A consumer brand wants a first drone for beginners from eight years up, to be flown indoors and in a calm garden. It is a mini quadcopter inside a ball-shaped guard that looks like a football. New pilots fly into walls, ceilings and furniture, so the guard must meet the obstacle first from any side. The toy must hold its height when the stick is released. It must stand level on the floor and start from one button that a child can reach. A flat battery must be changed by hand, without tools, and must not go in the wrong way up.

The toy works with two things the brand already sells: a 2.4 GHz handset, and a USB charging lead for one 3.7 V lithium cell. The lead has a keyed two-pole plug with 1 mm pins at 2.54 mm pitch, for a socket of 5.4 x 2.1 mm with two cut corners.

The maker is a toy moulder with an electronics bench. Its moulds open in a straight line, without slides, and assembly is by hand with small screwdrivers.

| Target | Value |
|---|---|
| Yearly volume | 200,000 |
| Diameter | 140 mm at most |
| Height | 130 mm at most |
| Mass, ready to fly | 55 g at most |
| Hover on one charge | 9 minutes |
| Nominal electrical power | about 10 W |
| Thrust on a fresh charge | at least 1.4 times the weight |
| Knock on top or bottom of the guard | 14 N, taken as steady, no break |
| Finger force to release the battery | 5 N at most |
| Radio reach in the open | 40 m |
| Toy safety | EN 71-1, EN IEC 62115 |

**Design reasoning**

**What the air asks for**

Everything depends on mass, so I start there. I enter 44 g as the nominal mass, but my tally of the pieces comes nearer 49 g, and I size the flight on that. Each of four rotors then lifts 12 gf, or 0.12 N, in hover.

The ball limits the propellers. I put the rotors on a 36 mm radius, 51 mm apart, with 41 mm propellers. Neighbouring discs clear each other by 10 mm, and the tips sweep a radius of 56.5 mm, about 4 mm inside the ribs. A 41 mm disc has an area of 1,320 mm², so the ideal hover power is about 0.74 W per rotor. Small blades and small motors multiply that several times.

For the drive I weigh brushless motors against coreless brushed ones. Brushless motors need three leads and a three-phase driver each. A brushed motor needs two leads and one transistor, and every rotor only ever turns one way. I take a bought 7 x 16 mm coreless motor with a 1 mm shaft and push the propeller straight onto it. Hover needs 0.47 mN m at 29,000 rpm, for about 0.7 A. Full throttle on a fresh cell is estimated at 1.08 A and 36,500 rpm, with 1.6 times the weight in thrust. The motor's own two sintered bushes carry the shaft. There is no gear, brake or encoder; a gyroscope closes the attitude loop.

Four motors in hover draw 4 x 0.7 = 2.8 A, or 10.4 W at 3.7 V. Nine minutes at 10 W is 1.5 Wh. A 500 mAh cell holds 1.85 Wh and lasts 0.5 / 2.8 = 0.18 h, or 10.7 minutes, if it is emptied. A 350 mAh cell would be about 3 g lighter and would still give only some 8 minutes. The larger cell, 8 x 17 x 35 mm, wins.

**A ball that comes out of a straight mould**

A closed ball can't leave a straight mould, and the drone has to get inside, so the guard has two halves. A flat seam at the equator is the obvious cut, but it would put an extra rib across ten hexagons. I let the seam zigzag along the edges of the football's cells, 9.2 mm above and below the centre. Near the seam the windows widen away from it or run parallel to the pull, so no slide is needed.

The ribs are 1.1 mm thick and swell by 0.15 mm toward each pole, where knocks bend them most. At the top is a crown with a pentagonal opening. At the bottom a round ring with a 54 mm opening replaces the pentagon, and the ball stands on it. The ring is 2.4 mm deep, because a knock can land between two ribs. Both halves are PA6, for toughness.

Ten lugs join the halves, five on the seam's high runs and five on its low runs. Each takes a 1.2 x 3.5 mm tapping screw from below. A 1 mm spigot under each upper lug locates the joint and lengthens the thread to 2.7 mm.

**Four arms in a five-sided cage**

The rotors stand every 90 degrees and the ten lugs every 36, and no arm points at a lug. Running the arms out to the cage would mean bending each one sideways. Instead a brace ring, 72 mm inside, links the four motor pods, and five straight struts leave it for the low lugs. Each strut ends in an eye that is clamped between the two cage halves, so the cage screws hold the body too.

The struts are 1.9 x 2 mm with rounded edges. I let them pass 11 N of a knock to the body. Shared equally, that is 2.2 N each over a clamped span of 19 mm: 2.2 x 19 / 2 = 21 N mm on a modulus of about 1.0 mm³, or 20 MPa. Uneven sharing and the eye's hole raise this; I estimate 35 MPa there, still to be tested.

Tub, battery bay, lower arms, lower pods, ring and struts are one PA6 moulding, the frame. The cover closes it from above and completes the arms and pods. One open frame with clipped-in motors would save the upper arm halves but leave the leads exposed. With two shells the eight leads lie hidden, each pair between two ribs 1.3 mm apart; two 0.6 mm leads fill 1.2 mm of that.

The frame alone locates the motors. Its seat is 6.9 mm at the foot of the 7 mm can. The cover's sleeve stands at least 0.25 mm clear all round, since damp nylon grows under it, and a lip above the can keeps it down.

The cover is PP because parts of it must bend. Eight loops snap over ramps on the frame. The shortest, on the pods, have 1.8 mm of leg below the joint. If only that length bent, the 0.35 mm snap would strain them by 1.5 x 0.9 x 0.35 / 1.8² = 15 %. I notch the rim 1.8 mm high behind each leg, which doubles the free length and cuts the strain to about 3.6 %. The button is a round tongue cut free in the same roof. It moves 0.65 mm: 0.4 mm of play, then the switch's 0.25 mm.

**Board and battery**

The 25.4 x 40.8 x 0.8 mm FR-4 board lies flat between cover and battery. Two of its four screws stand beside the gyroscope. I estimate its first mode at 850 Hz; the rotors reach 36,500 / 60 = 608 Hz. Their two blades beat twice per turn, though: at 967 Hz in hover, and at 850 Hz when they pass 25,500 rpm. The board's mounting or the gyroscope's filter must be laid out for that. A barometer holds the height, under a disc of open-cell foam that shades its port and lets air through. A quarter-wave wire antenna runs forward under the roof.

A blocked motor on a full cell would draw 4.2 V / 0.97 ohm = 4.3 A, and four together 13 A. The battery connector is rated at 9 A, so the controller reads one shunt, holds the sum to 8 A and stops all four on a stall.

The cell sits in a welded ABS case that slides out at the tail, through a cage window about 42 mm wide. A separate door would be one more piece to lose, so the latch belongs to the battery's lid: two sprung arms beside the case, joined by a tab behind the body. Their barbs drop 0.8 mm into the tub's floor. With two ABS arms 2 mm wide and 1.8 mm thick, lifting them clear at the tab takes about 2.7 N. The latch is 24 mm wide and passes only above the tub's floor, so the battery goes in one way up. The socket at its nose is the one that the charging lead must fit.

**Moulding and assembly**

At 200,000 a year, every plastic piece is injection moulded in a straight-opening mould. Windows, slots and loops are formed where the two mould halves shut against each other. Foam pieces are die cut.

The motors are pressed into the frame first. The board is screwed down and the leads are soldered. The cover lies on its back with the foam in its well until the frame is snapped on. The propellers follow, 0.5 mm clear of the motors' noses. The lower cage takes the struts, the upper cage goes on, and ten screws close the ball. The battery slides in last. Reaching the body for repair means taking out those ten screws.

**Check against the brief**

- Volume: every moulding suits 200,000 a year without slides.
- Diameter: met, about 124 mm of 140. Height: met, 116.8 mm of 130.
- Mass: about 49 g by tally, above my 44 g nominal but within the limit. The raised button, the closer guard and the stronger landing ring and struts' eyes must fit into the 6 g left; to be weighed. At 55 g the thrust would be only 1.6 x 49 / 55 = 1.43 times the weight, before the guard hinders the air.
- Hover: 10.7 minutes by calculation. Nine minutes uses 84 % of the cell; to be tested. At 55 g the motors would draw 2.8 x 55 / 49 = 3.1 A and empty it in about 9.5 minutes. To keep hover and thrust, these additions must together weigh less than the 6 g left, or the drive must become more efficient.
- Power: 10.4 W in hover, 4 % over the nominal figure; to be measured.
- Thrust: 1.6 times the weight on a fresh charge by estimate; to be tested. It falls to about 1.3 at 3.7 V, so the climb gets lazy late in a flight.
- Knock of 14 N: to be tested. I estimate 57 MPa in the landing ring between two ribs, which dry nylon bears but which is above damp nylon's yield of about 45 MPa. With the body held fast, the same knock gives an estimated 60 MPa at the struts' eyes. A fall of a metre on a hard floor may leave a permanent set. Before release the landing ring and the struts' eyes need more section, sized for damp nylon. The crown's stress under a knock on top has yet to be calculated.
- Battery release: 2.7 N by calculation to lift the latch, and the plug's two pins add some pull; to be tested.
- Button: not met. It lies about 60 mm below the crown's opening, a long reach for a child's finger, which at eight years is hardly that long. Before release it must be raised to where a child's finger reaches it and stays above the propellers. A press up there must reach the switch, and a knock on the crown must not; how is still to be worked out.
- Height hold: not shown. Propeller wash and draughts disturb the barometer; its filter must be settled and the drift measured in flight.
- Level stand: met, the ring bears from 27 mm outward and the centre of mass is only 1.7 mm off the middle.
- Handset and reach: the radio is 2.4 GHz, and I expect about 50 m; to be tested. The brand must still give us the handset's protocol.
- Charging lead: the socket has the given outline, 5.4 x 2.1 mm, and takes the given 1 mm pins at 2.54 mm. The cut corners' size and place and the polarity are open until the brand confirms them.
- Toy safety: not met. The ribs keep walls away from the propellers, but a finger or a corner of furniture can pass through the windows. That is the price of airflow and low mass, but it is too high, since the blades can cut a child's finger. Before release they need a closer guard that keeps fingers and corners off them from every opening, the battery's too; thrust and hover time must then be tested again, and the laboratory must judge the result. The spacing of its ribs is still to be worked out against their mass and the air they block. The model still has the low button and the open windows, without the closer guard.

Two smaller trade-offs remain. The centre of mass lies about 1.7 mm behind the middle, so the rear motors work harder. The sleeping electronics draw about 50 µA, which empties a full cell in 500 / 0.05 = 10,000 hours, so the battery should be stored outside the toy.

design.py (build123d, millimetres) builds the pieces and their assembly, and ends with product, the parts list, where each made piece names the folder of its shop programs. Its other words: bodies: what moves as one, the first standing still; joins: how the copies of a body hold; joints: a tree, each at 0 in the pose drawn; after: joints that move first; holds_by: the pair that keeps a setting, or hand, or load; followers: pushed along until they touch; cables: drawn only; order: each copy with the way it comes from, and how far; show: about six seconds of the product at work; set: formed after fitting; comes_out: pulls right out; limbs: a latch, tab or flap that bends as part of its piece; yearly: how many are made in a year; spec: the ratings, loads, sizes and flows of such a product; drives: what moves each axis; balances: it walks, flies, swims or balances. Part 1 of 2:

FILE: design.py
"""Caged mini quadcopter: a football-pattern guard in two halves round a two-shell X frame with four coreless motors."""
import math

from build123d import *

# The nose points to -y. Azimuths count from +x. The body's pieces have z = 0 where cover and frame meet.

# Cage: origin at the ball's centre, dome up, +x through the middle of a high run of the seam
BALL_R = 62.6
BALL_Z = 56  # centre above the floor
RIB_T = 1.1
RIB_SWELL = 0.15  # the ribs thicken inward by this toward each pole, where knocks bend them most
CELLS = 5
SECTOR = 360 / CELLS
CAGE_TURN = 90  # azimuth of the first high run
SEAM_Z = 9.2  # the seam runs this far above and below the centre
SEAM_SLANT = 0.56  # sideways per height, on its diagonals
SEAM_GAP = 0.12  # each half stands back from a diagonal
SEAM_CORNER = 2.4
BELT_DRAFT = 0.6  # between the seam's runs the ball is a slight cone
LUG_AT = 59.2
LUG_R = 2.05
UPPER_RIM, LOWER_RIM = 2.1, 2.4  # height of each half's rib and lugs along the seam
LUG_ROOT = (61.2, 3.8)  # from the axis, half width
SPIGOT_D, SPIGOT_H = 2.4, 1  # under each upper lug: it locates the lower half or a strut's eye, and lengthens the thread
CROWN_R = 62.9
CROWN_TOP = 60.8
CROWN_NECK = [(42, BALL_R), (48, 62.45), (53, 61.85), (55.5, 61.8), (58.5, 62.4), (62, 62.85), (65, CROWN_R)]  # latitude, radius
CROWN_OPENING = 15.2  # to the pentagon's sides
CROWN_SLOT = (18.1, 27.9)  # narrow windows: straight inner side, round outer side
CROWN_SPOKE = 2.6
LANDING_D = 54
LANDING_T = 2.4  # behind its flat inner band the ring is deep enough to take a knock between two ribs
# Windows, by the corners of one side: azimuth from the window's middle, height, radius. The first two stand on the seam's rib.
PENTAGON_SILL, PENTAGON = (11.3, 4), [(21.1, 32.3, 4), (0, 45.5, 3)]
HEXAGON_SILL, HEXAGON = (12.9, 3), [(20.3, 8.3, 6), (20.8, 17.6, 8), (13.3, 30.8, 3.5)]
TOP_HEXAGON, TOP_HEXAGON_EYE = [(12.8, 33.1, 3), (34, 47.3, 3), (34.2, 52.2, 2.4)], -15

# Screws: tapping 1.2 x 3.5, each with 2.7 of thread in nylon
SCREW_D, SCREW_L = 1.2, 3.5
SCREW_HEAD_D, SCREW_HEAD_H, HEAD_SINK = 2.3, 1, 0.6
PILOT_D, CLEAR_D = 0.95, 1.3
FIT = 0.1  # a moulding's tolerance
PLAY = 2 * FIT  # where two mouldings nest

# Body
SPLIT_Z = 47.8
WALL = 0.8
LINTEL_T = 1.3  # the tub's rear wall, which holds the battery down and stops its latch
DRAFT = 0.7
BODY_W, BODY_FRONT, BODY_REAR, BODY_CORNER = 27.4, -23.3, 26.3, 2
BODY_L, BODY_Y = BODY_REAR - BODY_FRONT, (BODY_REAR + BODY_FRONT) / 2
COVER_H, COVER_CHAMFER, ROOF_T = 9.2, 1.3, 0.9
TUB_H = 7.9
BAY_W, BAY_FRONT, BAY_REAR, BAY_H = 21.6, -16.3, 24.75, 15
BAY_SLOTS, BAY_SLOT_W, BAY_SLOT_PITCH, BAY_SLOT_Y = 6, 1.1, 2.4, (-10.5, 23.5)
BAY_WINDOW_Y = (2, 21.5)
LEAD_IN, LEAD_IN_L = 0.4, 0.8  # on the edges that the battery meets on its way in
GUIDE_Y, GUIDE_L, GUIDE_IN = -8.5, 3, 8.7  # a lip on each side keeps the battery's nose down
SCOOP = [(5.4, 7), (8.3, BODY_REAR + 1)]  # half width and place of its front and rear edge
SCOOP_DEEP = 0.8
BUTTON_Y, BUTTON_D, BUTTON_GAP, BUTTON_NECK, BUTTON_ROOT = -2.7, 7.4, 0.55, 4.2, 4.4
SIGN_R, SIGN_W, SIGN_DEEP = 2.3, 0.6, 0.15
BUTTON_PIN_D, BUTTON_PLAY, BUTTON_ANGLE = 2, 0.4, 5.4  # the play outlasts the stack of cover, frame, board and switch

# Arms and pods
ROTOR_AT = 36
ROTORS = {"front left": (315, 1), "rear left": (45, -1), "rear right": (135, 1), "front right": (225, -1)}  # azimuth; 1 turns anticlockwise from above
ARM_ROOT = 14
ARM_W, ARM_UP, ARM_DOWN, ARM_CHAMFER = 4.4, 2.2, 2.7, 0.9
POD_D, POD_UP, POD_DOWN = 9.2, 10.9, 9.4
SLEEVE_PLAY = 0.25  # round each can: the frame alone locates the motor, and damp nylon grows under the cover
POD_MOUTH = 4.8
POD_WINDOW_W, POD_WINDOW_AT = 2.3, 3.2
POD_WINDOW_UP, POD_WINDOW_DOWN = 3.9, 4.2  # where the windows end, from the split
DUCT_AT, DUCT_W = 29.8, 3.2  # the leads rise in a duct on the pod's inner side
CLIP_AT, CLIP_GAP = 24, 1.3  # two ribs in each arm keep its pair of leads
RING_IN, RING_W, RING_H = 36, 1.7, 2
STRUT_W, STRUT_ROUND = 1.9, 0.6
STRUT_Z = BALL_Z - SEAM_Z - SPLIT_Z  # ring and struts lie level with the seam's low runs
EYE_D, EYE_AT, EYE_BLEND = 4.5, 58.9, 1.2  # each strut ends in an eye of its full depth, clamped between two lugs
BED_END = 59.6  # the lugs are halved for the eye out to here

# Snap loops of the cover: where, facing which way, width, window, depth of the catch
LOOP_T, LOOP_BAR, LOOP_UP, LOOP_CORNER, BARB = 1.0, 0.9, 3.5, 0.8, 0.35
LOOP_FREE = 1.8
SIDE_LOOP_Y = -0.8
BODY_LOOPS = [((0, BODY_FRONT), 270, 6.2, 3.4, 2.9),
              ((0, BODY_REAR), 90, 6.2, 3.4, 2.1),  # shorter, to clear the battery
              ((BODY_W / 2, SIDE_LOOP_Y), 0, 6.2, 3.4, 2.9), ((-BODY_W / 2, SIDE_LOOP_Y), 180, 6.2, 3.4, 2.9)]
POD_LOOP = (5.0, 2.8, 1.8)

# Motor: coreless 7 x 16, shaft 1
MOTOR_D, MOTOR_L, SHAFT_D, SHAFT_OUT = 7, 16, 1, 5
MOTOR_TOP = 9.4
MOTOR_FOOT = MOTOR_TOP - MOTOR_L
MOTOR_SEAT_D, SEAT_DRAFT = 6.9, 0.55  # at the can's foot; the press takes out the play, and the can stands between ribs and the cover's lip
CAN_WALL, CAN_NOSE_D, CAN_NOSE_H = 0.3, 2.5, 0.5
TUBE_D, BUSH_D, BUSH_L, TUBE_END = 2.2, 1.7, 1.3, -12
MAGNET_D, MAGNET_L = 4.9, 10
COIL_D, COIL_BORE = 6.1, 5.3
CAP_FACE, CAP_FLOOR = -15.6, -14.9

# Propeller: nylon, which fills the blades' thin trailing edges
PROP_Z = 12.8
PROP_D, PROP_PITCH, ROOT_ANGLE = 41, 23, 25
HUB_D, HUB_UP, HUB_DOWN = 4.3, 2.7, 1.4
NECK_D, NECK_DOWN = 3, 2.4
PROP_BORE = 0.96  # from a ground core pin, which holds it to 0.015
BORE_TOP = MOTOR_TOP + SHAFT_OUT - PROP_Z  # the shaft's end sets the propeller's height
DIMPLE_D, DIMPLE_DEEP = 0.9, 0.3
BLADE_RISE, CAMBER_R, TRAILING_T = 0.3, 15, 0.25
BLADE = [(1, 3.2, 1), (3, 3.95, 0.9), (5, 4.7, 0.85), (7.5, 5.7, 0.8), (10, 6.6, 0.75), (12.5, 7.2, 0.75), (15, 7.25, 0.75), (17.5, 6.2, 0.75),
         (19.3, 4.2, 0.65), (20.1, 2.5, 0.5), (PROP_D / 2, 0.8, 0.3)]  # radius, chord in plan, thickness
FOIL = [(0.04, 0.5), (0.16, 0.88), (0.36, 1), (0.64, 0.92), (0.87, 0.68)]  # share of the chord from the nose, share of the thickness

# Flight board and what stands on it
BOARD_W, BOARD_FRONT, BOARD_REAR, BOARD_T, BOARD_CORNER = 25.4, -22.2, 18.6, 0.8, 1.5
BOARD_Z = -2.5
GYRO_Y = 1.3
FRONT_SCREWS, GYRO_SCREWS = [(-8.5, -19), (8.5, -19)], [(-11.2, GYRO_Y), (11.2, GYRO_Y)]
BOARD_SCREWS = FRONT_SCREWS + GYRO_SCREWS
BOSS_D = 2.6
LOCATORS_Y, LOCATOR_DOWN = (-7, 7), 1.3
SWITCH_Y, SWITCH_W, SWITCH_H, SWITCH_BODY_H, SWITCH_KNOB_D, SWITCH_SPAN, SWITCH_TRAVEL = -5.2, 6, 5, 3.5, 3.5, 9, 0.25
BAROMETER_AT = (0, -12.2)
FOAM_D, FOAM_T = 4.6, 4  # the 1 mm high sensor squeezes it by a quarter
WELL_D = 4.8  # at the roof; the well ends at the split, and air reaches the foam under its rim
LED_Y = (-16.3, 16.2)
LEAD_D, LEAD_BEND, LEAD_SIDE = 0.6, 1.8, 0.32
LEAD_PAD_AT, LEAD_PAD_SIDE = 13.4, 0.9
ANTENNA_AT = (-1.5, 17.5)
CURRENT_LIMIT = 8  # amperes, for the four motors together

# Battery module
CASE_W, CASE_FRONT, CASE_WALL = 19.3, -15.2, 0.9
CASE_BOTTOM, CASE_TOP = WALL - BAY_H, -3.4
DIRECTOR_W, DIRECTOR_H, WELD_T = 0.45, 0.35, 0.1  # the ridge moulded under the lid, and the seam that it melts into
LID_Z = CASE_TOP - CASE_WALL
CASE_RIM = LID_Z - WELD_T
CASE_CORNER, NOSE_CORNER, NOSE_CHAMFER = 1.2, 2.2, 1.2
SLIDE_PLAY = 0.3  # over the welded lid, and behind the latch's barbs
# The latch is a stirrup: an arm on each side of the case, clear of the cell, and a tab behind it that a finger lifts and pulls
LATCH_IN, LATCH_W, LATCH_T, LATCH_END_T = 10, 2, 1.8, 2.1  # each arm is a thin spring up to its barb, and stiff from there on
LATCH_OUT, LATCH_FOOT = LATCH_IN + LATCH_W, WALL - TUB_H + PLAY
CHEEK_FRONT, LATCH_ROOT, LATCH_BLEND = 3, 9.5, 1
LATCH_BARB, BARB_L, BARB_LAND, LATCH_CATCH = 1, 3.5, 0.6, BAY_WINDOW_Y[1]
LATCH_ANGLE = 6  # here the arms meet the lintel
GRIP_FRONT, GRIP_END, GRIP_W, GRIP_T, GRIP_LIP = 26.9, 35.5, 10, 1.4, 2
CELL_T, CELL_W, CELL_L, CELL_FRONT = 8, 17, 35, -10.2
PAD_W, PAD_L, PAD_T, PAD_CORNER, PAD_Y = 10, 16, 1.5, 1, 3  # squeezed by a third between cell and lid
TAB_W, TAB_T, TAB_FOLD, TAB_PITCH = 2.5, 0.15, 2.5, 6
GUARD_W, GUARD_T, GUARD_BACK = 17.2, 1.2, -11.4  # the cell's protection board
CASE_RIB_AT, CASE_RIB_DOWN = 6, 1.5
SOCKET_W, SOCKET_H, SOCKET_L, SOCKET_KEY = 5.4, 2.1, 5.6, 0.7  # two cut corners key it, to the board's plug and to the charging lead's
PIN_D, PIN_L, PIN_PITCH, PIN_Z = 1, 2.5, 2.54, LID_Z - SOCKET_H / 2
PLUG_Y, PLUG_W, PLUG_H, PLUG_BACK, PLUG_MOUTH, PLUG_DEEP = -19.3, 6.6, 4.4, 1, 3.8, 3  # back and mouth count from its solder pins

LOW = (Align.CENTER, Align.CENTER, Align.MIN)
HIGH = (Align.CENTER, Align.CENTER, Align.MAX)
INWARD = (Align.MAX, Align.CENTER, Align.CENTER)
ARMS = [Rot(0, 0, azimuth) for azimuth, _ in ROTORS.values()]
PODS = [arm * Pos(ROTOR_AT, 0, 0) for arm in ARMS]
STRUTS = [Rot(0, 0, CAGE_TURN + SECTOR * (k + 0.5)) for k in range(CELLS)]
LOOPS = [(Pos(*at) * Rot(0, 0, facing), *sizes) for at, facing, *sizes in BODY_LOOPS] + [(pod * Pos(POD_D / 2, 0, 0), *POD_LOOP) for pod in PODS]


def polar(radius, angle):
    return radius * math.cos(math.radians(angle)), radius * math.sin(math.radians(angle))


def lean(height, angle=DRAFT):
    return height * math.tan(math.radians(angle))


def corner(sketch, x, y):
    return sketch.vertices().sort_by_distance((x, y, 0))[0]


# ---------------------------------------------------------------- cage


def ball_radius(z, inset=0):
    """Distance of the ball's skin from the axis at height z."""
    return math.sqrt((BALL_R - inset) ** 2 - max(z, SEAM_Z) ** 2) + lean(max(SEAM_Z - z, 0), BELT_DRAFT)


def dome(crowned, inset=0):
    """The solid under the outer skin of a half, or under the inner one."""
    foot, top = -SEAM_Z - 2, (CROWN_TOP - 0.4 * inset if crowned else BALL_Z - (LANDING_T - RIB_SWELL if inset else 0))
    belt = (ball_radius(SEAM_Z, inset), SEAM_Z)
    rim = (math.sqrt(((CROWN_R if crowned else BALL_R) - inset) ** 2 - top ** 2), top)
    with BuildPart() as solid:
        with BuildSketch(Plane.XZ.shift_origin((0, 0, -RIB_SWELL if inset else 0))):
            with BuildLine():
                Polyline(rim, (0, top), (0, foot), (ball_radius(foot, inset), foot), belt)
                if crowned:
                    neck = [polar(radius - inset, latitude) for latitude, radius in CROWN_NECK]
                    RadiusArc(belt, neck[0], inset - BALL_R)
                    Spline(*neck, tangents=[polar(1, CROWN_NECK[k][0] + 90) for k in (0, -1)])
                    RadiusArc(neck[-1], rim, inset - CROWN_R)
                else:
                    RadiusArc(belt, rim, inset - BALL_R)
            make_face()
        revolve(axis=Axis.Z)
    return solid.part


def window(eye_z, side):
    """One window about +x: a rounded polygon whose walls point to the axis at eye_z."""
    eye = Vector(0, 0, eye_z)
    corners = side + [(-azimuth, z, radius) for azimuth, z, radius in reversed(side) if azimuth]
    rays = [Vector(*polar(ball_radius(z), azimuth), z) - eye for azimuth, z, _ in corners]
    middle = sum(rays, Vector()) / len(rays)
    with BuildPart() as cutter:
        for share in (0.75, 1.2):
            plane = Plane(eye + middle * share, x_dir=(0, 1, 0), z_dir=middle)
            points = [plane.to_local_coords(eye + ray * (share * middle.dot(middle) / middle.dot(ray))) for ray in rays]
            with BuildSketch(plane) as outline:
                Polygon(*[(p.X, p.Y) for p in points], align=None)
                for p, (_, _, radius) in zip(points, corners):
                    fillet(corner(outline, p.X, p.Y), radius * share)
        loft(ruled=True)
    return cutter.part


def seam_notch(reach=70):
    """What lies under the zigzag seam in one sector about +x."""
    with BuildPart() as notch:
        for x in (45, reach):
            middle, edge = lean(x, SECTOR / 4) + SEAM_GAP, lean(x, SECTOR / 2 + 1)
            side = [(edge, -SEAM_Z - 4), (edge, -SEAM_Z), (middle + SEAM_SLANT * SEAM_Z, -SEAM_Z), (middle - SEAM_SLANT * SEAM_Z, SEAM_Z)]
            with BuildSketch(Plane.YZ.offset(x)) as outline:
                Polygon(*side, *[(-y, z) for y, z in reversed(side)], align=None)
                fillet([corner(outline, way * y, z) for y, z in side[2:] for way in (1, -1)], SEAM_CORNER)
        loft(ruled=True)
    return notch.part


def lug_outline():
    """A rounded tongue that flares into the rib."""
    root, half = LUG_ROOT
    flank = math.degrees(math.atan2(half, root - LUG_AT) + math.acos(LUG_R / math.hypot(half, root - LUG_AT)))
    x, y = polar(LUG_R, flank)
    with BuildSketch() as outline:
        with BuildLine():
            Polyline((LUG_AT + x, y), (root, half), (root, -half), (LUG_AT + x, -y))
            ThreePointArc((LUG_AT + x, -y), (LUG_AT - LUG_R, 0), (LUG_AT + x, y))
        make_face()
    return outline.sketch


def runs(high, z=0, radius=0):
    """Places on the five high or the five low runs of the seam, z above it."""
    return [Rot(0, 0, SECTOR * (k if high else k + 0.5)) * Pos(radius, 0, z + (SEAM_Z if high else -SEAM_Z)) for k in range(CELLS)]


def cage_windows(rim):
    """Each kind of window: azimuth of its middle, the height on the axis that its walls point to, corners."""
    high, low = SEAM_Z + rim, rim - SEAM_Z
    return [(0, high, [(PENTAGON_SILL[0], high, PENTAGON_SILL[1]), *PENTAGON]),
            (SECTOR / 2, low, [(HEXAGON_SILL[0], low, HEXAGON_SILL[1]), *HEXAGON]),
            (SECTOR / 2, TOP_HEXAGON_EYE, TOP_HEXAGON)]


def lattice(crowned, rim):
    """The ribs, which both halves share."""
    skin, room, notch = dome(crowned), dome(crowned, RIB_T), seam_notch()
    cutters = [(azimuth, window(eye_z, side)) for azimuth, eye_z, side in cage_windows(rim)]
    with BuildPart() as half:
        add(skin)
        add(room, mode=Mode.SUBTRACT)
        with PolarLocations(0, CELLS):
            add(notch, mode=Mode.SUBTRACT)
        for azimuth, cutter in cutters:
            with PolarLocations(0, CELLS, azimuth):
                add(cutter, mode=Mode.SUBTRACT)
    return half.part


def eye_beds(high):
    """What a half leaves free for the struts' eyes, on its high or its low runs."""
    with BuildPart() as beds:
        with Locations(*runs(high, radius=EYE_AT)):
            Cylinder((EYE_D + PLAY) / 2, RING_H)
        with Locations(*runs(high, radius=BED_END)):
            Box(2 * LUG_R, 3 * LUG_R, RING_H, align=INWARD)
    return beds.part


def upper_lugs():
    """Ten lugs, each with a spigot and a pilot hole; on the low ones the spigot goes through a strut's eye."""
    tongue, beds = lug_outline(), eye_beds(False)
    with BuildPart() as lugs:
        with BuildSketch(*runs(True), *runs(False)):
            add(tongue)
        extrude(amount=UPPER_RIM)
        add(beds, mode=Mode.SUBTRACT)
        with Locations(*runs(False, radius=LUG_AT)):
            Cylinder(SPIGOT_D / 2, RING_H / 2, align=LOW)
        with Locations(*runs(True, radius=LUG_AT), *runs(False, radius=LUG_AT)):
            Cone((SPIGOT_D - PLAY) / 2, SPIGOT_D / 2, SPIGOT_H, align=HIGH)
        with Locations(*runs(True, UPPER_RIM, LUG_AT), *runs(False, UPPER_RIM, LUG_AT)):
            CounterSinkHole(PILOT_D / 2, PILOT_D / 2 + 0.2, UPPER_RIM + SPIGOT_H + 0.5, 90)
    return lugs.part


def lower_lugs():
    """Ten lugs with counterbored screw holes; five have a socket for a spigot."""
    tongue = lug_outline()
    with BuildPart() as lugs:
        with BuildSketch(*runs(True), *runs(False)):
            add(tongue)
        extrude(amount=LOWER_RIM)
        with Locations(*runs(False, radius=LUG_AT)):
            Cylinder((SPIGOT_D + PLAY) / 2, SPIGOT_H, align=LOW, mode=Mode.SUBTRACT)
        with Locations(*runs(True, LOWER_RIM, LUG_AT), *runs(False, LOWER_RIM, LUG_AT)):
            Cylinder((SCREW_HEAD_D + PLAY) / 2, HEAD_SINK, align=HIGH, mode=Mode.SUBTRACT)
            Cylinder(CLEAR_D / 2, LOWER_RIM, align=HIGH, mode=Mode.SUBTRACT)
    return lugs.part


def crown_openings():
    """The pentagon and the five narrow windows, seen from above."""
    inner, outer = CROWN_SLOT
    with BuildSketch() as slot:
        Circle(outer)
        apex = CROWN_SPOKE / 2 / math.sin(math.radians(SECTOR / 2))
        Polygon((inner, -lean(inner - apex, SECTOR / 2)), (2 * outer, -lean(2 * outer - apex, SECTOR / 2)),
                (2 * outer, lean(2 * outer - apex, SECTOR / 2)), (inner, lean(inner - apex, SECTOR / 2)), align=None, mode=Mode.INTERSECT)
        fillet(slot.vertices(), 2)
    with BuildSketch() as openings:
        RegularPolygon(CROWN_OPENING, CELLS, major_radius=False)
        fillet(openings.vertices(), 2)
        with PolarLocations(0, CELLS, SECTOR / 2):
            add(slot.sketch)
    return openings.sketch


def make_upper_cage():
    ribs, openings, lugs, beds = lattice(True, UPPER_RIM), crown_openings(), upper_lugs(), eye_beds(False)
    with BuildPart() as cage:
        add(ribs)
        with BuildSketch(Plane.XY.offset(CROWN_TOP + 1)):
            add(openings)
        extrude(amount=-10, mode=Mode.SUBTRACT)
        add(beds, mode=Mode.SUBTRACT)
        add(lugs)
    return cage.part


def make_lower_cage():
    """Built dome up like the upper half, and turned over in the product."""
    ribs, lugs, beds = lattice(False, LOWER_RIM), lower_lugs(), eye_beds(True)
    with BuildPart() as cage:
        add(ribs)
        with Locations((0, 0, BALL_Z)):
            Cylinder(LANDING_D / 2, 3 * LANDING_T, mode=Mode.SUBTRACT)
        add(lugs)
        add(beds, mode=Mode.SUBTRACT)
    return cage.part


# ---------------------------------------------------------------- frame and cover


def arm(height, inset=0, end=ROTOR_AT - POD_D / 2 + 0.7):
    """Half an arm along +x, above or below the split, or the channel inside it."""
    half, high = ARM_W / 2 - inset, height - math.copysign(inset, height)
    edge = ARM_CHAMFER - 0.6 * inset
    side = [(half, 0), (half, high - math.copysign(edge, height)), (half - edge, high)]
    with BuildPart() as beam:
        with BuildSketch(Plane.YZ.offset(ARM_ROOT)):
            Polygon(*side, *[(-y, z) for y, z in reversed(side)], align=None)
        extrude(amount=end - ARM_ROOT, dir=(1, 0, 0))
    return beam.part


def pod_window(start, length, rounded):
    """A groove down the outside of a pod, about +x, that breaks into its bore."""
    with BuildPart() as groove:
        with BuildSketch(Plane.YZ.offset(POD_WINDOW_AT)) as outline:
            half, flared = POD_WINDOW_W / 2, POD_WINDOW_W / 2 + lean(abs(length))
            Polygon((half, start), (flared, start + length), (-flared, start + length), (-half, start), align=None)
            fillet([corner(outline, way * half, start) for way in (1, -1)], rounded)
        extrude(amount=2, dir=(1, 0, 0))
    return groove.part


def snap_loop(width, opening, depth):
    """A U that stands off a wall at x = 0 and hangs below the split."""
    foot, top, half = -depth - LOOP_BAR, LOOP_UP + 0.9, width / 2
    with BuildPart() as loop:
        with BuildSketch(Plane.XZ):
            Polygon((FIT + lean(-foot), foot + 0.2), (FIT + 0.2, foot), (LOOP_T + lean(foot), foot), (LOOP_T, 0), (LOOP_T - lean(LOOP_UP), LOOP_UP - 1.3),
                    (-0.7, top), (-0.7, 0), (FIT, 0), align=None)
        extrude(amount=width, both=True)
        with BuildSketch(Plane.YZ) as outline:
            side = [(half + lean(foot), foot), (half, 0), (half - lean(top + 1), top + 1)]
            Polygon(*side, *[(-y, z) for y, z in reversed(side)], align=None)
            fillet([corner(outline, way * half, foot) for way in (1, -1)], LOOP_CORNER)
            with Locations((0, -depth)):
                Trapezoid(opening, depth + 2 * top, 90 + DRAFT, align=(Align.CENTER, Align.MIN), mode=Mode.SUBTRACT)
        extrude(amount=2 * LOOP_T, both=True, mode=Mode.INTERSECT)
    return loop.part


def loop_notches():
    """The notches in the cover's rim behind the legs of its loops."""
    with BuildPart() as notches:
        for place, width, opening, _ in LOOPS:
            leg = (width - opening) / 2 + PLAY
            with Locations(*[place * Pos(FIT, way * (width - leg) / 2, 0) for way in (1, -1)]):
                Box(2, leg, LOOP_FREE, align=(Align.MAX, Align.CENTER, Align.MIN))
    return notches.part


def snap_catch(opening, depth):
    """The ramp on the frame that a loop drops over; it ends short of the loop's bar, so that the catch always closes."""
    with BuildPart() as catch:
        with BuildSketch(Plane.XZ):
            Polygon((-0.5, 0), (0, 0), (BARB + FIT, STRUT_Z), (BARB + FIT, PLAY - depth), (-0.5, PLAY - depth), align=None)
        extrude(amount=opening / 2 - PLAY, both=True)
    return catch.part


def strut():
    """A rounded bar along +x that flares into its eye; a boss gives the eye flat faces for the lugs to bear on."""
    with BuildPart() as bar:
        with BuildSketch() as plan:
            Rectangle(EYE_AT, STRUT_W, align=(Align.MIN, Align.CENTER))
            with Locations((EYE_AT, 0)):
                Circle(EYE_D / 2)
            fillet([corner(plan, EYE_AT - EYE_D / 2, way * STRUT_W / 2) for way in (1, -1)], EYE_BLEND)
        extrude(amount=RING_H / 2, both=True)
        fillet([edge for face in bar.faces().filter_by(Plane.XY) for edge in face.edges() if edge.center().X > 1], STRUT_ROUND)
        with Locations((EYE_AT, 0, 0)):
            Cylinder(EYE_D / 2 - FIT, RING_H)
        with Locations((LUG_AT, 0, 0)):
            Hole((SPIGOT_D + PLAY) / 2)
    return bar.part


def brace():
    """The ring that links the pods, and its five struts."""
    bar = strut()
    with BuildPart() as ring:
        with Locations((0, 0, STRUT_Z)):
            Cylinder(RING_IN + RING_W, RING_H)
            with Locations(*STRUTS):
                add(bar)
        Hole(RING_IN)
    return ring.part


def guide_shafts():
    """The room under the two guide lips, with a lead-in at the rear."""
    top, inner, outer, half = CASE_TOP + SLIDE_PLAY, GUIDE_IN - FIT, BAY_W / 2 - WALL - FIT / 2, GUIDE_L / 2 + FIT
    with BuildPart() as shafts:
        with BuildSketch(Plane.XY.offset(top)):
            with Locations((0, GUIDE_Y)):
                with GridLocations(inner + outer, 0, 2, 1):
                    Rectangle(outer - inner, 2 * half)
        extrude(amount=-BAY_H - top, taper=-0.5)  # out through the bay's floor
        with BuildSketch(Plane.YZ.offset(inner), Plane.YZ.offset(-outer)):
            Polygon((GUIDE_Y, top), (GUIDE_Y + half, top), (GUIDE_Y + half, top + LEAD_IN), align=None)
        extrude(amount=outer - inner)
    return shafts.part


def frame_room():
    """Tub, bay, arm channels, ducts and motor seats, less the bosses, ribs and guides that stand in them."""
    channel = arm(-ARM_DOWN, WALL, ROTOR_AT - MOTOR_D / 2 - 0.2)
    bay_front, bay_rear, bay_half = BAY_FRONT + WALL, BODY_REAR - LINTEL_T - lean(TUB_H), BAY_W / 2 - WALL
    deep = WALL - TUB_H - BOARD_Z
    with BuildPart() as room:
        with BuildSketch():
            with Locations((0, BODY_Y + (WALL - LINTEL_T) / 2)):
                RectangleRounded(BODY_W - 2 * WALL, BODY_L - WALL - LINTEL_T, BODY_CORNER - WALL)
        extrude(amount=WALL - TUB_H, taper=DRAFT)
        with BuildSketch(Plane.XY.offset(WALL - TUB_H)):
            with Locations((0, (bay_front + bay_rear) / 2)):
                Rectangle(2 * bay_half, bay_rear - bay_front)
        extrude(amount=TUB_H - BAY_H, taper=DRAFT)
        for y, flare in ((BAY_REAR - LEAD_IN_L, 0), (BAY_REAR, LEAD_IN)):  # the mouth flares
            with BuildSketch(Plane.XZ.offset(-y)):
                side = [(bay_half + flare, WALL - TUB_H), (bay_half + flare - lean(BAY_H - TUB_H + flare), WALL - BAY_H - flare)]
                Polygon(*side, *[(-x, z) for x, z in reversed(side)], align=None)
        loft(ruled=True)
        with Locations(*ARMS):
            add(channel)
        with Locations(*[place * Pos(CLIP_AT, way * (CLIP_GAP + ARM_W / 2) / 2, 0) for place in ARMS for way in (1, -1)]):
            Box(WALL, ARM_W / 2, ARM_DOWN, align=HIGH, mode=Mode.SUBTRACT)
        with BuildSketch(*ARMS):
            with Locations(((DUCT_AT + WALL + ROTOR_AT) / 2, 0)):
                SlotOverall(ROTOR_AT - DUCT_AT - WALL, DUCT_W - 2 * WALL)
        extrude(amount=WALL - POD_DOWN, taper=DRAFT)
        with Locations(*PODS):
            mouth = MOTOR_SEAT_D / 2 + lean(-MOTOR_FOOT, SEAT_DRAFT)  # press seat for the 7 mm can
            Cone(mouth - lean(POD_DOWN - WALL, SEAT_DRAFT), mouth, POD_DOWN - WALL, align=HIGH)
            Cone(mouth - 0.05, mouth + 0.2, 0.5, align=HIGH)
            with Locations((0, 0, MOTOR_FOOT)):  # the can stands on four ribs, over its leads
                with Locations(*[Rot(0, 0, angle) * Pos(MOTOR_D / 2, 0, 0) for angle in (55, 90, 270, 305)]):
                    Box(1.6, WALL, POD_DOWN, align=HIGH, mode=Mode.SUBTRACT)
        with Locations(*[(x, y, BOARD_Z) for x, y in FRONT_SCREWS]):
            Cone(BOSS_D / 2 + lean(TUB_H), BOSS_D / 2, TUB_H, align=HIGH, mode=Mode.SUBTRACT)
        with BuildSketch(Plane.XY.offset(BOARD_Z)):  # the other two bosses and the guides lean on the side walls
            with Locations((bay_half + lean(-deep), GYRO_Y)):
                Rectangle(BODY_W / 2 - bay_half, BOSS_D, align=(Align.MIN, Align.CENTER))
            with Locations((GUIDE_IN, GUIDE_Y)):
                Rectangle(BAY_W / 2 - GUIDE_IN, GUIDE_L, align=(Align.MIN, Align.CENTER))
                Rectangle(BODY_W / 2 - GUIDE_IN, WALL, align=(Align.MIN, Align.CENTER))
            mirror(about=Plane.YZ)
        extrude(amount=deep - WALL, taper=-0.5, mode=Mode.SUBTRACT)
        with Locations(*[(x, y, BOARD_Z) for x, y in BOARD_SCREWS]):
            Cylinder(PILOT_D / 2, SCREW_L, align=HIGH)
            Cone(PILOT_D / 2, PILOT_D / 2 + 0.2, 0.3, align=HIGH)
    return room.part


def make_frame():
    beam, room, ring, shafts = arm(-ARM_DOWN), frame_room(), brace(), guide_shafts()
    groove, lintel = pod_window(-POD_WINDOW_DOWN, -POD_DOWN, 0.7), CASE_TOP + SLIDE_PLAY
    catches = [(place, snap_catch(opening, depth)) for place, _, opening, depth in LOOPS]
    with BuildPart() as frame:
        with BuildSketch():  # tub
            with Locations((0, BODY_Y)):
                RectangleRounded(BODY_W, BODY_L, BODY_CORNER)
        extrude(amount=-TUB_H, taper=DRAFT)
        fillet(frame.faces().sort_by(Axis.Z)[0].edges(), 0.5)
        with BuildSketch(Plane.XY.offset(WALL - TUB_H)):  # battery bay
            with Locations((0, (BAY_FRONT + BODY_REAR - LINTEL_T) / 2)):
                RectangleRounded(BAY_W, BODY_REAR - LINTEL_T - BAY_FRONT, 0.6)
        extrude(amount=TUB_H - WALL - BAY_H, taper=DRAFT)
        with Locations(*ARMS):
            add(beam)
        with Locations(*PODS):
            Cone(POD_D / 2 - lean(POD_DOWN), POD_D / 2, POD_DOWN, align=HIGH)
        with BuildSketch(*[place * Pos(0, 0, -WALL) for place in ARMS]):  # ducts
            with Locations(((DUCT_AT + ROTOR_AT) / 2, 0)):
                SlotOverall(ROTOR_AT - DUCT_AT, DUCT_W)
        extrude(amount=WALL - POD_DOWN, taper=DRAFT)
        add(ring)
        for place, catch in catches:
            with Locations(place):
                add(catch)
        add([room, shafts], mode=Mode.SUBTRACT)
        with Locations(*PODS):
            with PolarLocations(0, 3):
                add(groove, mode=Mode.SUBTRACT)
        with BuildSketch(Plane.XY.offset(lintel)):  # the battery's mouth: its latch passes only above the tub's floor, so it goes in one way up
            with Locations((0, BAY_REAR)):
                Rectangle(2 * (LATCH_OUT + PLAY), 3, align=(Align.CENTER, Align.MIN))
        extrude(amount=-BAY_H, taper=-DRAFT, mode=Mode.SUBTRACT)
        with BuildSketch(Plane.YZ):  # lead-in under the lintel
            Polygon((BODY_REAR - LEAD_IN_L, lintel), (BODY_REAR, lintel), (BODY_REAR, lintel + LEAD_IN), align=None)
        extrude(amount=LATCH_OUT + PLAY, both=True, mode=Mode.SUBTRACT)
        with Locations((0, LATCH_CATCH, -TUB_H)):  # notches in the tub's floor for the latch's barbs
            Box(2 * (LATCH_OUT + SLIDE_PLAY), BARB_L + 2 * SLIDE_PLAY, WALL, align=(Align.CENTER, Align.MAX, Align.MIN), mode=Mode.SUBTRACT)
        with BuildSketch(Plane.XY.offset(-BAY_H)):  # slotted floor
            with Locations((0, sum(BAY_SLOT_Y) / 2)):
                with GridLocations(BAY_SLOT_PITCH, 0, BAY_SLOTS, 1):
                    Rectangle(BAY_SLOT_W, BAY_SLOT_Y[1] - BAY_SLOT_Y[0])
        extrude(amount=WALL, mode=Mode.SUBTRACT)
        with BuildSketch(Plane.XY.offset(-BAY_H)):  # a window in each side of the bay
            with Locations(*[(way * (BAY_W / 2 + 0.05), sum(BAY_WINDOW_Y) / 2) for way in (1, -1)]):
                Rectangle(2 * WALL + 0.5, BAY_WINDOW_Y[1] - BAY_WINDOW_Y[0])
        extrude(amount=BAY_H - TUB_H, taper=DRAFT, mode=Mode.SUBTRACT)
    return frame.part


def scoop(inset=0):
    """The trapezoid hollow in the cover's tail, with sloping sides."""
    (front_half, front), (rear_half, rear) = SCOOP
    with BuildPart() as hollow:
        with BuildSketch(Plane.XY.offset(COVER_H - inset)):
            grow = 0.4 * inset
            Polygon((front_half + grow, front - grow), (rear_half + grow, rear), (-rear_half - grow, rear), (-front_half - grow, front - grow), align=None)
        extrude(amount=-SCOOP_DEEP, taper=45)
    return hollow.part


def cover_room():
    """The room under the cover, in the arms and in the pods' sleeves, less the pins and ribs that hang in it."""
    channel, bulge = arm(ARM_UP, WALL, ROTOR_AT - 1), scoop(ROOF_T)
    roof, board_top = COVER_H - ROOF_T, BOARD_Z + BOARD_T
    with BuildPart() as room:
        with BuildSketch():
            with Locations((0, BODY_Y)):
                RectangleRounded(BODY_W - 2 * WALL, BODY_L - 2 * WALL, BODY_CORNER - WALL)
        extrude(amount=roof, taper=DRAFT)
        chamfer(room.faces().sort_by(Axis.Z)[-1].edges(), COVER_CHAMFER - 0.45)
        add(bulge, mode=Mode.SUBTRACT)
        with Locations(*ARMS):
            add(channel)
        with Locations(*PODS):
            sleeve = MOTOR_D / 2 + SLEEVE_PLAY
            Cone(sleeve + lean(MOTOR_TOP), sleeve, MOTOR_TOP + PLAY, align=LOW)
            Cone(sleeve + 0.3, sleeve, 0.6, align=LOW)
        tip = board_top + SWITCH_H + BUTTON_PLAY
        with Locations((0, SWITCH_Y, tip)):  # the button's pin
            Cone(BUTTON_PIN_D / 2 - lean(roof - tip), BUTTON_PIN_D / 2, roof - tip, align=LOW, mode=Mode.SUBTRACT)
        with BuildSketch(Plane.XY.offset(roof)):  # a well that keeps the barometer's foam, and a cross in it that the foam bears on
            with Locations(BAROMETER_AT):
                Circle(WELL_D / 2 + WALL + PLAY)
                Circle(WELL_D / 2, mode=Mode.SUBTRACT)
        extrude(amount=-roof, taper=DRAFT, mode=Mode.SUBTRACT)
        with BuildSketch(Plane.XY.offset(roof)):
            with Locations(BAROMETER_AT):
                Rectangle(WELL_D + WALL, WALL + FIT)
                Rectangle(WALL + FIT, WELL_D + WALL)
        extrude(amount=board_top + FOAM_T - roof, taper=DRAFT, mode=Mode.SUBTRACT)
    return room.part


def make_cover():
    beam, room, hollow, notches = arm(ARM_UP), cover_room(), scoop(), loop_notches()
    groove = pod_window(POD_WINDOW_UP, POD_UP, POD_WINDOW_W / 2 - 0.1)
    loops = [(place, snap_loop(*sizes)) for place, *sizes in LOOPS]
    with BuildPart() as cover:
        with BuildSketch():
            with Locations((0, BODY_Y)):
                RectangleRounded(BODY_W, BODY_L, BODY_CORNER)
        extrude(amount=COVER_H, taper=DRAFT)
        chamfer(cover.faces().sort_by(Axis.Z)[-1].edges(), COVER_CHAMFER)
        add(hollow, mode=Mode.SUBTRACT)
        with Locations(*ARMS):
            add(beam)
        with Locations(*PODS):
            Cone(POD_D / 2, POD_D / 2 - lean(POD_UP), POD_UP, align=LOW)
        chamfer([edge for face in cover.faces().group_by(Axis.Z)[-1] for edge in face.edges()], 0.4)
        for place, loop in loops:
            with Locations(place):
                add(loop)
        add([room, notches], mode=Mode.SUBTRACT)
        with Locations(*PODS):
            Cylinder(POD_MOUTH / 2, POD_UP, align=LOW, mode=Mode.SUBTRACT)
            with PolarLocations(0, 4):
                add(groove, mode=Mode.SUBTRACT)
        with BuildSketch(Plane.XY.offset(COVER_H - COVER_CHAMFER - WALL)):  # ribs that find the tub
            with Locations(*[(way * (BODY_W / 2 - WALL - 0.6), y) for y in LOCATORS_Y for way in (1, -1)]):
                Rectangle(1.6, WALL + 0.2)
        extrude(amount=COVER_CHAMFER + WALL - COVER_H, taper=DRAFT)
        with Locations(*[(way * (BODY_W / 2 - WALL - PLAY - 0.55), y, 0) for y in LOCATORS_Y for way in (1, -1)]):
            Box(1.1, WALL, LOCATOR_DOWN, align=HIGH)
        with BuildSketch(Plane.XY.offset(COVER_H)):  # the slot that frees the button
            with Locations((0, BUTTON_Y)):
                Circle(BUTTON_D / 2 + BUTTON_GAP)
                Rectangle(BUTTON_NECK + 2 * BUTTON_GAP, BUTTON_ROOT, align=(Align.CENTER, Align.MIN))
                Circle(BUTTON_D / 2, mode=Mode.SUBTRACT)
                Rectangle(BUTTON_NECK, BUTTON_ROOT + 1, align=(Align.CENTER, Align.MIN), mode=Mode.SUBTRACT)
        extrude(amount=-ROOF_T, mode=Mode.SUBTRACT)
        with BuildSketch(Plane.XY.offset(COVER_H)):  # power sign
            with Locations((0, BUTTON_Y)):
                Circle(SIGN_R + SIGN_W / 2)
                Circle(SIGN_R - SIGN_W / 2, mode=Mode.SUBTRACT)
                Rectangle(3.6 * SIGN_W, BUTTON_D / 2, align=(Align.CENTER, Align.MAX), mode=Mode.SUBTRACT)
                with Locations((0, -SIGN_R / 2 - 0.1)):
                    SlotOverall(SIGN_R + 0.8, SIGN_W, 90)
        extrude(amount=-SIGN_DEEP, mode=Mode.SUBTRACT)
    return cover.part


# ---------------------------------------------------------------- propellers


def mean_line(radius, y):
    """Height of the blade's middle at that radius, y ahead of its axis: the pitch's slope and an even camber."""
    return BLADE_RISE + y * min(PROP_PITCH / (2 * math.pi * radius), lean(1, ROOT_ANGLE)) - y ** 2 / (2 * CAMBER_R)


def blade():
    """One blade along +x that leads with its +y edge: aerofoils with a round nose and a thin trailing edge."""
    with BuildPart() as foil:
        for radius, chord, thickness in BLADE:
            side = [(chord * (0.5 - along), thickness * share / 2) for along, share in FOIL] + [(-chord / 2, TRAILING_T / 2)]
            outline = [(y, mean_line(radius, y) + z) for y, z in (*reversed(side), (chord / 2, 0), *[(y, -z) for y, z in side])]
            with BuildSketch(Plane.YZ.offset(radius)):
                with BuildLine():
                    add(Edge.make_spline(outline, parameters=list(range(len(outline)))))
                    Line(outline[-1], outline[0])
                make_face()
        loft()
    return foil.part


def make_propeller_ccw():
    foil = blade()
    with BuildPart() as propeller:
        with BuildSketch(Plane.XZ) as hub:
            Polygon((0, -NECK_DOWN), (NECK_D / 2, -NECK_DOWN), (NECK_D / 2, -HUB_DOWN - 0.4), (HUB_D / 2, -HUB_DOWN), (HUB_D / 2, HUB_UP), (0, HUB_UP), align=None)
            fillet(corner(hub, HUB_D / 2, HUB_UP), 1.1)
        revolve(axis=Axis.Z)
        with PolarLocations(0, 2):
            add(foil)
        with Locations((0, 0, HUB_UP)):
            Hole(DIMPLE_D / 2, DIMPLE_DEEP)
        with Locations((0, 0, -NECK_DOWN)):
            Cylinder(PROP_BORE / 2, NECK_DOWN + BORE_TOP, align=LOW, mode=Mode.SUBTRACT)  # push fit on the 1 mm shaft
            Cone(PROP_BORE / 2 + 0.2, PROP_BORE / 2, 0.3, align=LOW, mode=Mode.SUBTRACT)
    return propeller.part


def make_propeller_cw():
    other = make_propeller_ccw()
    with BuildPart() as propeller:
        add(other)
        mirror(about=Plane.XZ, mode=Mode.REPLACE)
    return propeller.part


# ---------------------------------------------------------------- motor (bought): the can's front face at z = 0


def make_motor_can():
    with BuildPart() as can:
        Cylinder(MOTOR_D / 2, MOTOR_L, align=HIGH)
        fillet(can.edges().group_by(Axis.Z)[-1], 0.4)
        with Locations((0, 0, -0.4)):
            Cylinder(MOTOR_D / 2 - CAN_WALL, MOTOR_L, align=HIGH, mode=Mode.SUBTRACT)
        Cylinder(CAN_NOSE_D / 2, CAN_NOSE_H, align=LOW)
        Cylinder(TUBE_D / 2, -TUBE_END, align=HIGH)  # the tube that carries magnet and bushes
        Cylinder(BUSH_D / 2, 2 * MOTOR_L, mode=Mode.SUBTRACT)
    return can.part


def make_motor_magnet():
    with BuildPart() as magnet:
        Cylinder(MAGNET_D / 2, MAGNET_L, align=LOW)
        Hole(TUBE_D / 2)
    return magnet.part


def make_motor_bush():
    with BuildPart() as bush:
        Cylinder(BUSH_D / 2, BUSH_L, align=LOW)
        Hole(SHAFT_D / 2 + 0.02)
    return bush.part


def make_motor_cap():
    with BuildPart() as cap:
        with Locations((0, 0, CAP_FACE)):
            Cylinder(MOTOR_D / 2 - CAN_WALL, CAP_FLOOR - CAP_FACE, align=LOW)
        with Locations((0, 0, CAP_FLOOR)):
            with PolarLocations(2.2, 2):  # posts, each with a brush that lies on the commutator
                Box(0.8, 2.2, 1.1, align=LOW)
                with Locations((-1.4, 0.98, 0.7)):
                    Box(2.8, 0.12, 0.5)
    return cap.part


def make_motor_shaft():
    with BuildPart() as shaft:
        with Locations((0, 0, SHAFT_OUT)):
            Cylinder(SHAFT_D / 2, SHAFT_OUT - CAP_FLOOR - 0.03, align=HIGH)
        chamfer(shaft.edges().filter_by(GeomType.CIRCLE), 0.1)
    return shaft.part


def make_motor_coil():
    with BuildPart() as coil:
        with Locations((0, 0, -1)):
            Cylinder(COIL_D / 2, 0.2 - TUBE_END, align=HIGH)
            Cylinder(COIL_BORE / 2, -0.8 - TUBE_END, align=HIGH, mode=Mode.SUBTRACT)
        with Locations((0, 0, CAP_FLOOR + 0.2)):  # commutator
            Cylinder(0.9, 2, align=LOW)
        Hole(SHAFT_D / 2)
    return coil.part

# ---------------------------------------------------------------- board and its parts


def make_flight_board():
    with BuildPart() as board:
        with BuildSketch():
            with Locations((0, (BOARD_FRONT + BOARD_REAR) / 2)):
                RectangleRounded(BOARD_W, BOARD_REAR - BOARD_FRONT, BOARD_CORNER)
            with Locations(*BOARD_SCREWS):
                Circle(CLEAR_D / 2, mode=Mode.SUBTRACT)
            with Locations((-PIN_PITCH / 2, PLUG_Y), (PIN_PITCH / 2, PLUG_Y)):
                Circle(PIN_D / 2 + FIT, mode=Mode.SUBTRACT)
        extrude(amount=BOARD_T)
    return board.part


def make_switch_body():
    side, foot = SWITCH_W / 2, SWITCH_SPAN / 2
    with BuildPart() as body:
        Box(SWITCH_W, SWITCH_W, SWITCH_BODY_H - 0.4, align=LOW)
        Box(SWITCH_W - 0.3, SWITCH_W - 0.3, SWITCH_BODY_H, align=LOW)
        with Locations((0, 0, SWITCH_BODY_H)):
            Hole(SWITCH_KNOB_D / 2 + 0.1, 0.8 + SWITCH_TRAVEL)
        with BuildSketch(Plane.XZ.offset(2.25), Plane.XZ.offset(-2.25)):  # terminals
            Polygon((side - 0.3, 1), (side + 0.4, 1), (side + 0.4, 0), (foot, 0), (foot, 0.3), (side + 0.7, 0.3), (side + 0.7, 1.3), (side - 0.3, 1.3), align=None)
            mirror(about=Plane.YZ)
        extrude(amount=0.35, both=True)
    return body.part


def make_switch_knob():
    with BuildPart() as knob:
        with Locations((0, 0, SWITCH_H)):
            Cylinder(SWITCH_KNOB_D / 2, SWITCH_H - SWITCH_BODY_H + 0.8, align=HIGH)
        chamfer(knob.faces().sort_by(Axis.Z)[-1].edges(), 0.15)
    return knob.part


def key_outline(grow=0):
    """The section of the battery's socket: its two lower corners are cut off."""
    with BuildSketch() as outline:
        Rectangle(SOCKET_W + 2 * grow, SOCKET_H + 2 * grow)
        chamfer(outline.vertices().group_by(Axis.Y)[0], SOCKET_KEY + 0.6 * grow)
    return outline.sketch


def make_battery_plug():
    """Shrouded right-angle plug under the board, whose underside is z = 0; its mouth faces +y."""
    key, flare = key_outline(FIT), key_outline(FIT + 0.25)
    mouth = Plane.XZ.offset(-PLUG_MOUTH).shift_origin((0, PLUG_MOUTH, PIN_Z - BOARD_Z))
    with BuildPart() as plug:
        with Locations((0, PLUG_MOUTH, 0)):
            Box(PLUG_W, PLUG_BACK + PLUG_MOUTH, PLUG_H, align=(Align.CENTER, Align.MAX, Align.MAX))
        with BuildSketch(mouth):
            add(key)
        extrude(amount=PLUG_DEEP, mode=Mode.SUBTRACT)
        with BuildSketch(mouth):
            add(flare)
        extrude(amount=0.5, taper=30, mode=Mode.SUBTRACT)
        with GridLocations(PIN_PITCH, 0, 2, 1):
            Cylinder(PIN_D / 2, BOARD_T + 0.8, align=LOW)
        with Locations(mouth.offset(PLUG_DEEP)):
            with GridLocations(PIN_PITCH, 0, 2, 1):
                Cylinder(PIN_D / 2, PIN_L, align=HIGH)
        chamfer(plug.edges().filter_by(GeomType.CIRCLE).group_by(Axis.Y)[-1], 0.25)
    return plug.part


def make_barometer_foam():
    """Open cells and no adhesive: it shades the sensor's port and leaves it open."""
    with BuildPart() as pad:
        Cylinder(FOAM_D / 2, FOAM_T, align=LOW)
    return pad.part


def make_screw():
    with BuildPart() as screw:
        with BuildSketch(Plane.XZ):
            Polygon((0, -SCREW_L), (0.1, -SCREW_L), (SCREW_D / 2, 0.8 * SCREW_D - SCREW_L), (SCREW_D / 2, 0), (SCREW_HEAD_D / 2, 0),
                    (SCREW_HEAD_D / 2, 0.58), (0.75, SCREW_HEAD_H), (0, SCREW_HEAD_H), align=None)
        revolve(axis=Axis.Z)
        with Locations((0, 0, SCREW_HEAD_H)):  # cross recess
            Box(1.2, 0.3, 0.5, align=HIGH, mode=Mode.SUBTRACT)
            Box(0.3, 1.2, 0.5, align=HIGH, mode=Mode.SUBTRACT)
    return screw.part


# ---------------------------------------------------------------- battery module


def case_outline(inset=0):
    with BuildSketch() as outline:
        with Locations((0, (CASE_FRONT + BODY_REAR) / 2)):
            Rectangle(CASE_W + 2 * lean(CASE_RIM - CASE_BOTTOM) - 2 * inset, BODY_REAR - CASE_FRONT - 2 * inset)
        fillet(outline.vertices().group_by(Axis.Y)[0], NOSE_CORNER - inset)
        fillet(outline.vertices().group_by(Axis.Y)[-1], max(CASE_CORNER - inset, 0.5))
    return outline.sketch


def nose_wedge(front, floor, size):
    """A chamfer across the case's lower front edge."""
    with BuildPart() as wedge:
        with BuildSketch(Plane.YZ):
            Polygon((front - 1, floor - 1), (front + size + 1, floor - 1), (front - 1, floor + size + 1), align=None)
        extrude(amount=CASE_W, both=True)
    return wedge.part


def case_room():
    """The cell's pocket, less the ribs that hold cell and protection board and keep them apart."""
    outline, deep = case_outline(CASE_WALL), CASE_RIM - CASE_BOTTOM - CASE_WALL
    wedge = nose_wedge(CASE_FRONT + CASE_WALL, CASE_BOTTOM + CASE_WALL, NOSE_CHAMFER - 0.6 * CASE_WALL)
    with BuildPart() as room:
        with BuildSketch(Plane.XY.offset(CASE_RIM)):
            add(outline)
        extrude(amount=-deep, taper=DRAFT)
        fillet(room.faces().sort_by(Axis.Z)[0].edges(), CASE_WALL / 4)
        add(wedge, mode=Mode.SUBTRACT)
        with BuildSketch(Plane.XY.offset(CASE_RIM - CASE_RIB_DOWN)):
            with Locations(*[(way * CASE_RIB_AT, GUARD_BACK - GUARD_T - FIT) for way in (1, -1)]):
                Rectangle(WALL, 4, align=(Align.CENTER, Align.MAX))
            with Locations(*[(way * (CASE_RIB_AT + 1.5), (GUARD_BACK + CELL_FRONT) / 2) for way in (1, -1)]):
                Rectangle(5, WALL)
            with Locations(*[(way * CASE_RIB_AT, CELL_FRONT + CELL_L + 2 * FIT) for way in (1, -1)]):
                Rectangle(WALL, 4, align=(Align.CENTER, Align.MIN))
        extrude(amount=CASE_RIB_DOWN - deep, taper=-0.5, mode=Mode.SUBTRACT)
    return room.part


def socket_notch():
    """The socket looks out through the front wall."""
    key = key_outline(FIT / 2)
    with BuildPart() as notch:
        with BuildSketch(Plane.XZ.offset(-CASE_FRONT).shift_origin((0, CASE_FRONT, PIN_Z))):
            add(key)
        extrude(amount=1.5, both=True)
    return notch.part


def make_battery_case():
    outline, room, notch = case_outline(), case_room(), socket_notch()
    wedge = nose_wedge(CASE_FRONT, CASE_BOTTOM, NOSE_CHAMFER)
    with BuildPart() as case:
        with BuildSketch(Plane.XY.offset(CASE_RIM)):
            add(outline)
        extrude(amount=CASE_BOTTOM - CASE_RIM, taper=DRAFT)
        fillet(case.faces().sort_by(Axis.Z)[0].edges(), 0.5)
        add([wedge, room, notch], mode=Mode.SUBTRACT)
    return case.part


def latch():
    """Two cheeks, their sprung arms with a barb under each, and the ribbed tab that joins them."""
    hook, top, barb = LATCH_CATCH - SLIDE_PLAY, LATCH_FOOT + LATCH_T, LATCH_FOOT - LATCH_BARB
    cheek, shoulder = LATCH_ROOT - 0.5, GRIP_FRONT + 3
    with BuildPart() as stirrup:
        with BuildSketch(Plane.YZ.offset(LATCH_IN), Plane.YZ.offset(-LATCH_OUT)) as arms:
            Polygon((CHEEK_FRONT, LATCH_FOOT + 2 * LEAD_IN), (CHEEK_FRONT + 2 * LEAD_IN_L, LATCH_FOOT), (hook - BARB_L, LATCH_FOOT), (hook - BARB_LAND, barb),
                    (hook, barb), (hook, LATCH_FOOT), (shoulder, LATCH_FOOT), (shoulder, LATCH_FOOT + GRIP_T), (GRIP_FRONT, LATCH_FOOT + LATCH_END_T),
                    (hook, LATCH_FOOT + LATCH_END_T), (hook - BARB_L, top), (LATCH_ROOT, top), (cheek, CASE_TOP), (CHEEK_FRONT + LEAD_IN_L, CASE_TOP),
                    (CHEEK_FRONT, CASE_TOP - LEAD_IN), align=None)
            fillet(corner(arms.sketch_local, LATCH_ROOT, top), LATCH_BLEND)
        extrude(amount=LATCH_W)
        with BuildSketch(Plane.XY.offset(LATCH_FOOT)) as tab:
            side = [(LATCH_OUT, GRIP_FRONT), (LATCH_OUT, shoulder + 1), (GRIP_W / 2, GRIP_END)]
            Polygon(*side, *[(-x, y) for x, y in reversed(side)], align=None)
            fillet([corner(tab, way * x, y) for x, y in side[1:] for way in (1, -1)], 1.5)
        extrude(amount=GRIP_T)
        with BuildSketch(Plane.YZ):  # under the tab: two ribs, and a lip to pull by
            with Locations((GRIP_FRONT + 2, LATCH_FOOT), (GRIP_FRONT + 4.5, LATCH_FOOT)):
                Trapezoid(1.2, 0.4, 60, rotation=180, align=(Align.CENTER, Align.MIN))
            Polygon((GRIP_END, LATCH_FOOT), (GRIP_END - GRIP_T, LATCH_FOOT), (GRIP_END - GRIP_T + 0.2, LATCH_FOOT - GRIP_LIP),
                    (GRIP_END - 0.2, LATCH_FOOT - GRIP_LIP), align=None)
        extrude(amount=GRIP_W / 2 - 0.5, both=True)
        with Locations((0, CHEEK_FRONT + LEAD_IN_L, LID_Z)):  # the lid runs out to the cheeks
            Box(2 * LATCH_IN, cheek - CHEEK_FRONT - LEAD_IN_L, CASE_WALL, align=(Align.CENTER, Align.MIN, Align.MIN))
    return stirrup.part


def weld_ridge(width, height, taper=0):
    """A ridge under the lid, along the middle of the case's rim."""
    outer, inner, notch = case_outline((CASE_WALL - width) / 2), case_outline((CASE_WALL + width) / 2), socket_notch()
    with BuildPart() as ridge:
        for outline, way, mode in ((outer, 1, Mode.ADD), (inner, -1, Mode.SUBTRACT)):
            with BuildSketch(Plane.XY.offset(LID_Z)):
                add(outline)
            extrude(amount=-height, taper=way * taper, mode=mode)
        add(notch, mode=Mode.SUBTRACT)
    return ridge.part


def make_battery_lid(welded=True):
    """It is moulded with a sharp energy director, which the ultrasonic weld melts into a flat seam."""
    outline, stirrup = case_outline(), latch()
    ridge = weld_ridge(CASE_WALL, WELD_T) if welded else weld_ridge(DIRECTOR_W, DIRECTOR_H, 30)
    inside = CASE_W / 2 + lean(CASE_RIM - CASE_BOTTOM) - CASE_WALL
    with BuildPart() as lid:
        with BuildSketch(Plane.XY.offset(LID_Z)):
            add(outline)
        extrude(amount=CASE_WALL)
        chamfer(lid.faces().sort_by(Axis.Z)[-1].edges(), LEAD_IN)
        add([stirrup, ridge])
        with Locations(*[(way * (inside - CASE_WALL / 2 - FIT / 2), CELL_FRONT, LID_Z) for way in (1, -1)]):  # tongues that find the case
            Box(CASE_WALL, LATCH_ROOT - 1 - CELL_FRONT, CASE_WALL, align=(Align.CENTER, Align.MIN, Align.MAX))
        with Locations(*[(way * (CASE_RIB_AT - 0.5), CASE_FRONT + CASE_WALL * 1.5 + FIT / 2, LID_Z) for way in (1, -1)]):
            Box(3.6, CASE_WALL, CASE_WALL, align=HIGH)
    return lid.part


def make_cell():
    with BuildPart() as cell:
        Box(CELL_W, CELL_L, CELL_T, align=(Align.CENTER, Align.MIN, Align.MIN))
        fillet(cell.edges().filter_by(Axis.Y), 0.3 * CELL_T)
        fillet(cell.faces().sort_by(Axis.Y)[-1].edges(), 1)
    return cell.part


def make_cell_pad():
    with BuildPart() as pad:
        with BuildSketch():
            RectangleRounded(PAD_W, PAD_L, PAD_CORNER)
        extrude(amount=PAD_T)
    return pad.part


def make_cell_tab():
    """A nickel tab that leaves the pouch at y = 0 and is folded up the protection board."""
    reach = GUARD_BACK - CELL_FRONT
    with BuildPart() as tab:
        with BuildSketch(Plane.YZ):
            Polygon((0, 0), (0, TAB_T), (reach + TAB_T, TAB_T), (reach + TAB_T, TAB_FOLD), (reach, TAB_FOLD), (reach, 0), align=None)
        extrude(amount=TAB_W / 2, both=True)
    return tab.part


def make_cell_guard():
    """The protection board, soldered to the cell's tabs."""
    floor = CASE_BOTTOM + CASE_WALL
    with BuildPart() as guard:
        Box(GUARD_W, GUARD_T, CASE_RIM - floor - FIT, align=(Align.CENTER, Align.MAX, Align.MIN))
    return guard.part


def make_battery_socket():
    key = key_outline()
    with BuildPart() as socket:
        with BuildSketch(Plane.XZ):
            add(key)
        extrude(amount=SOCKET_L)
        chamfer(socket.faces().sort_by(Axis.Y)[0].edges(), 0.3)
        with Locations(Plane.XZ.offset(SOCKET_L)):
            with GridLocations(PIN_PITCH, 0, 2, 1):
                CounterSinkHole(PIN_D / 2, PIN_D / 2 + 0.15, PIN_L + 1, 90)
    return socket.part
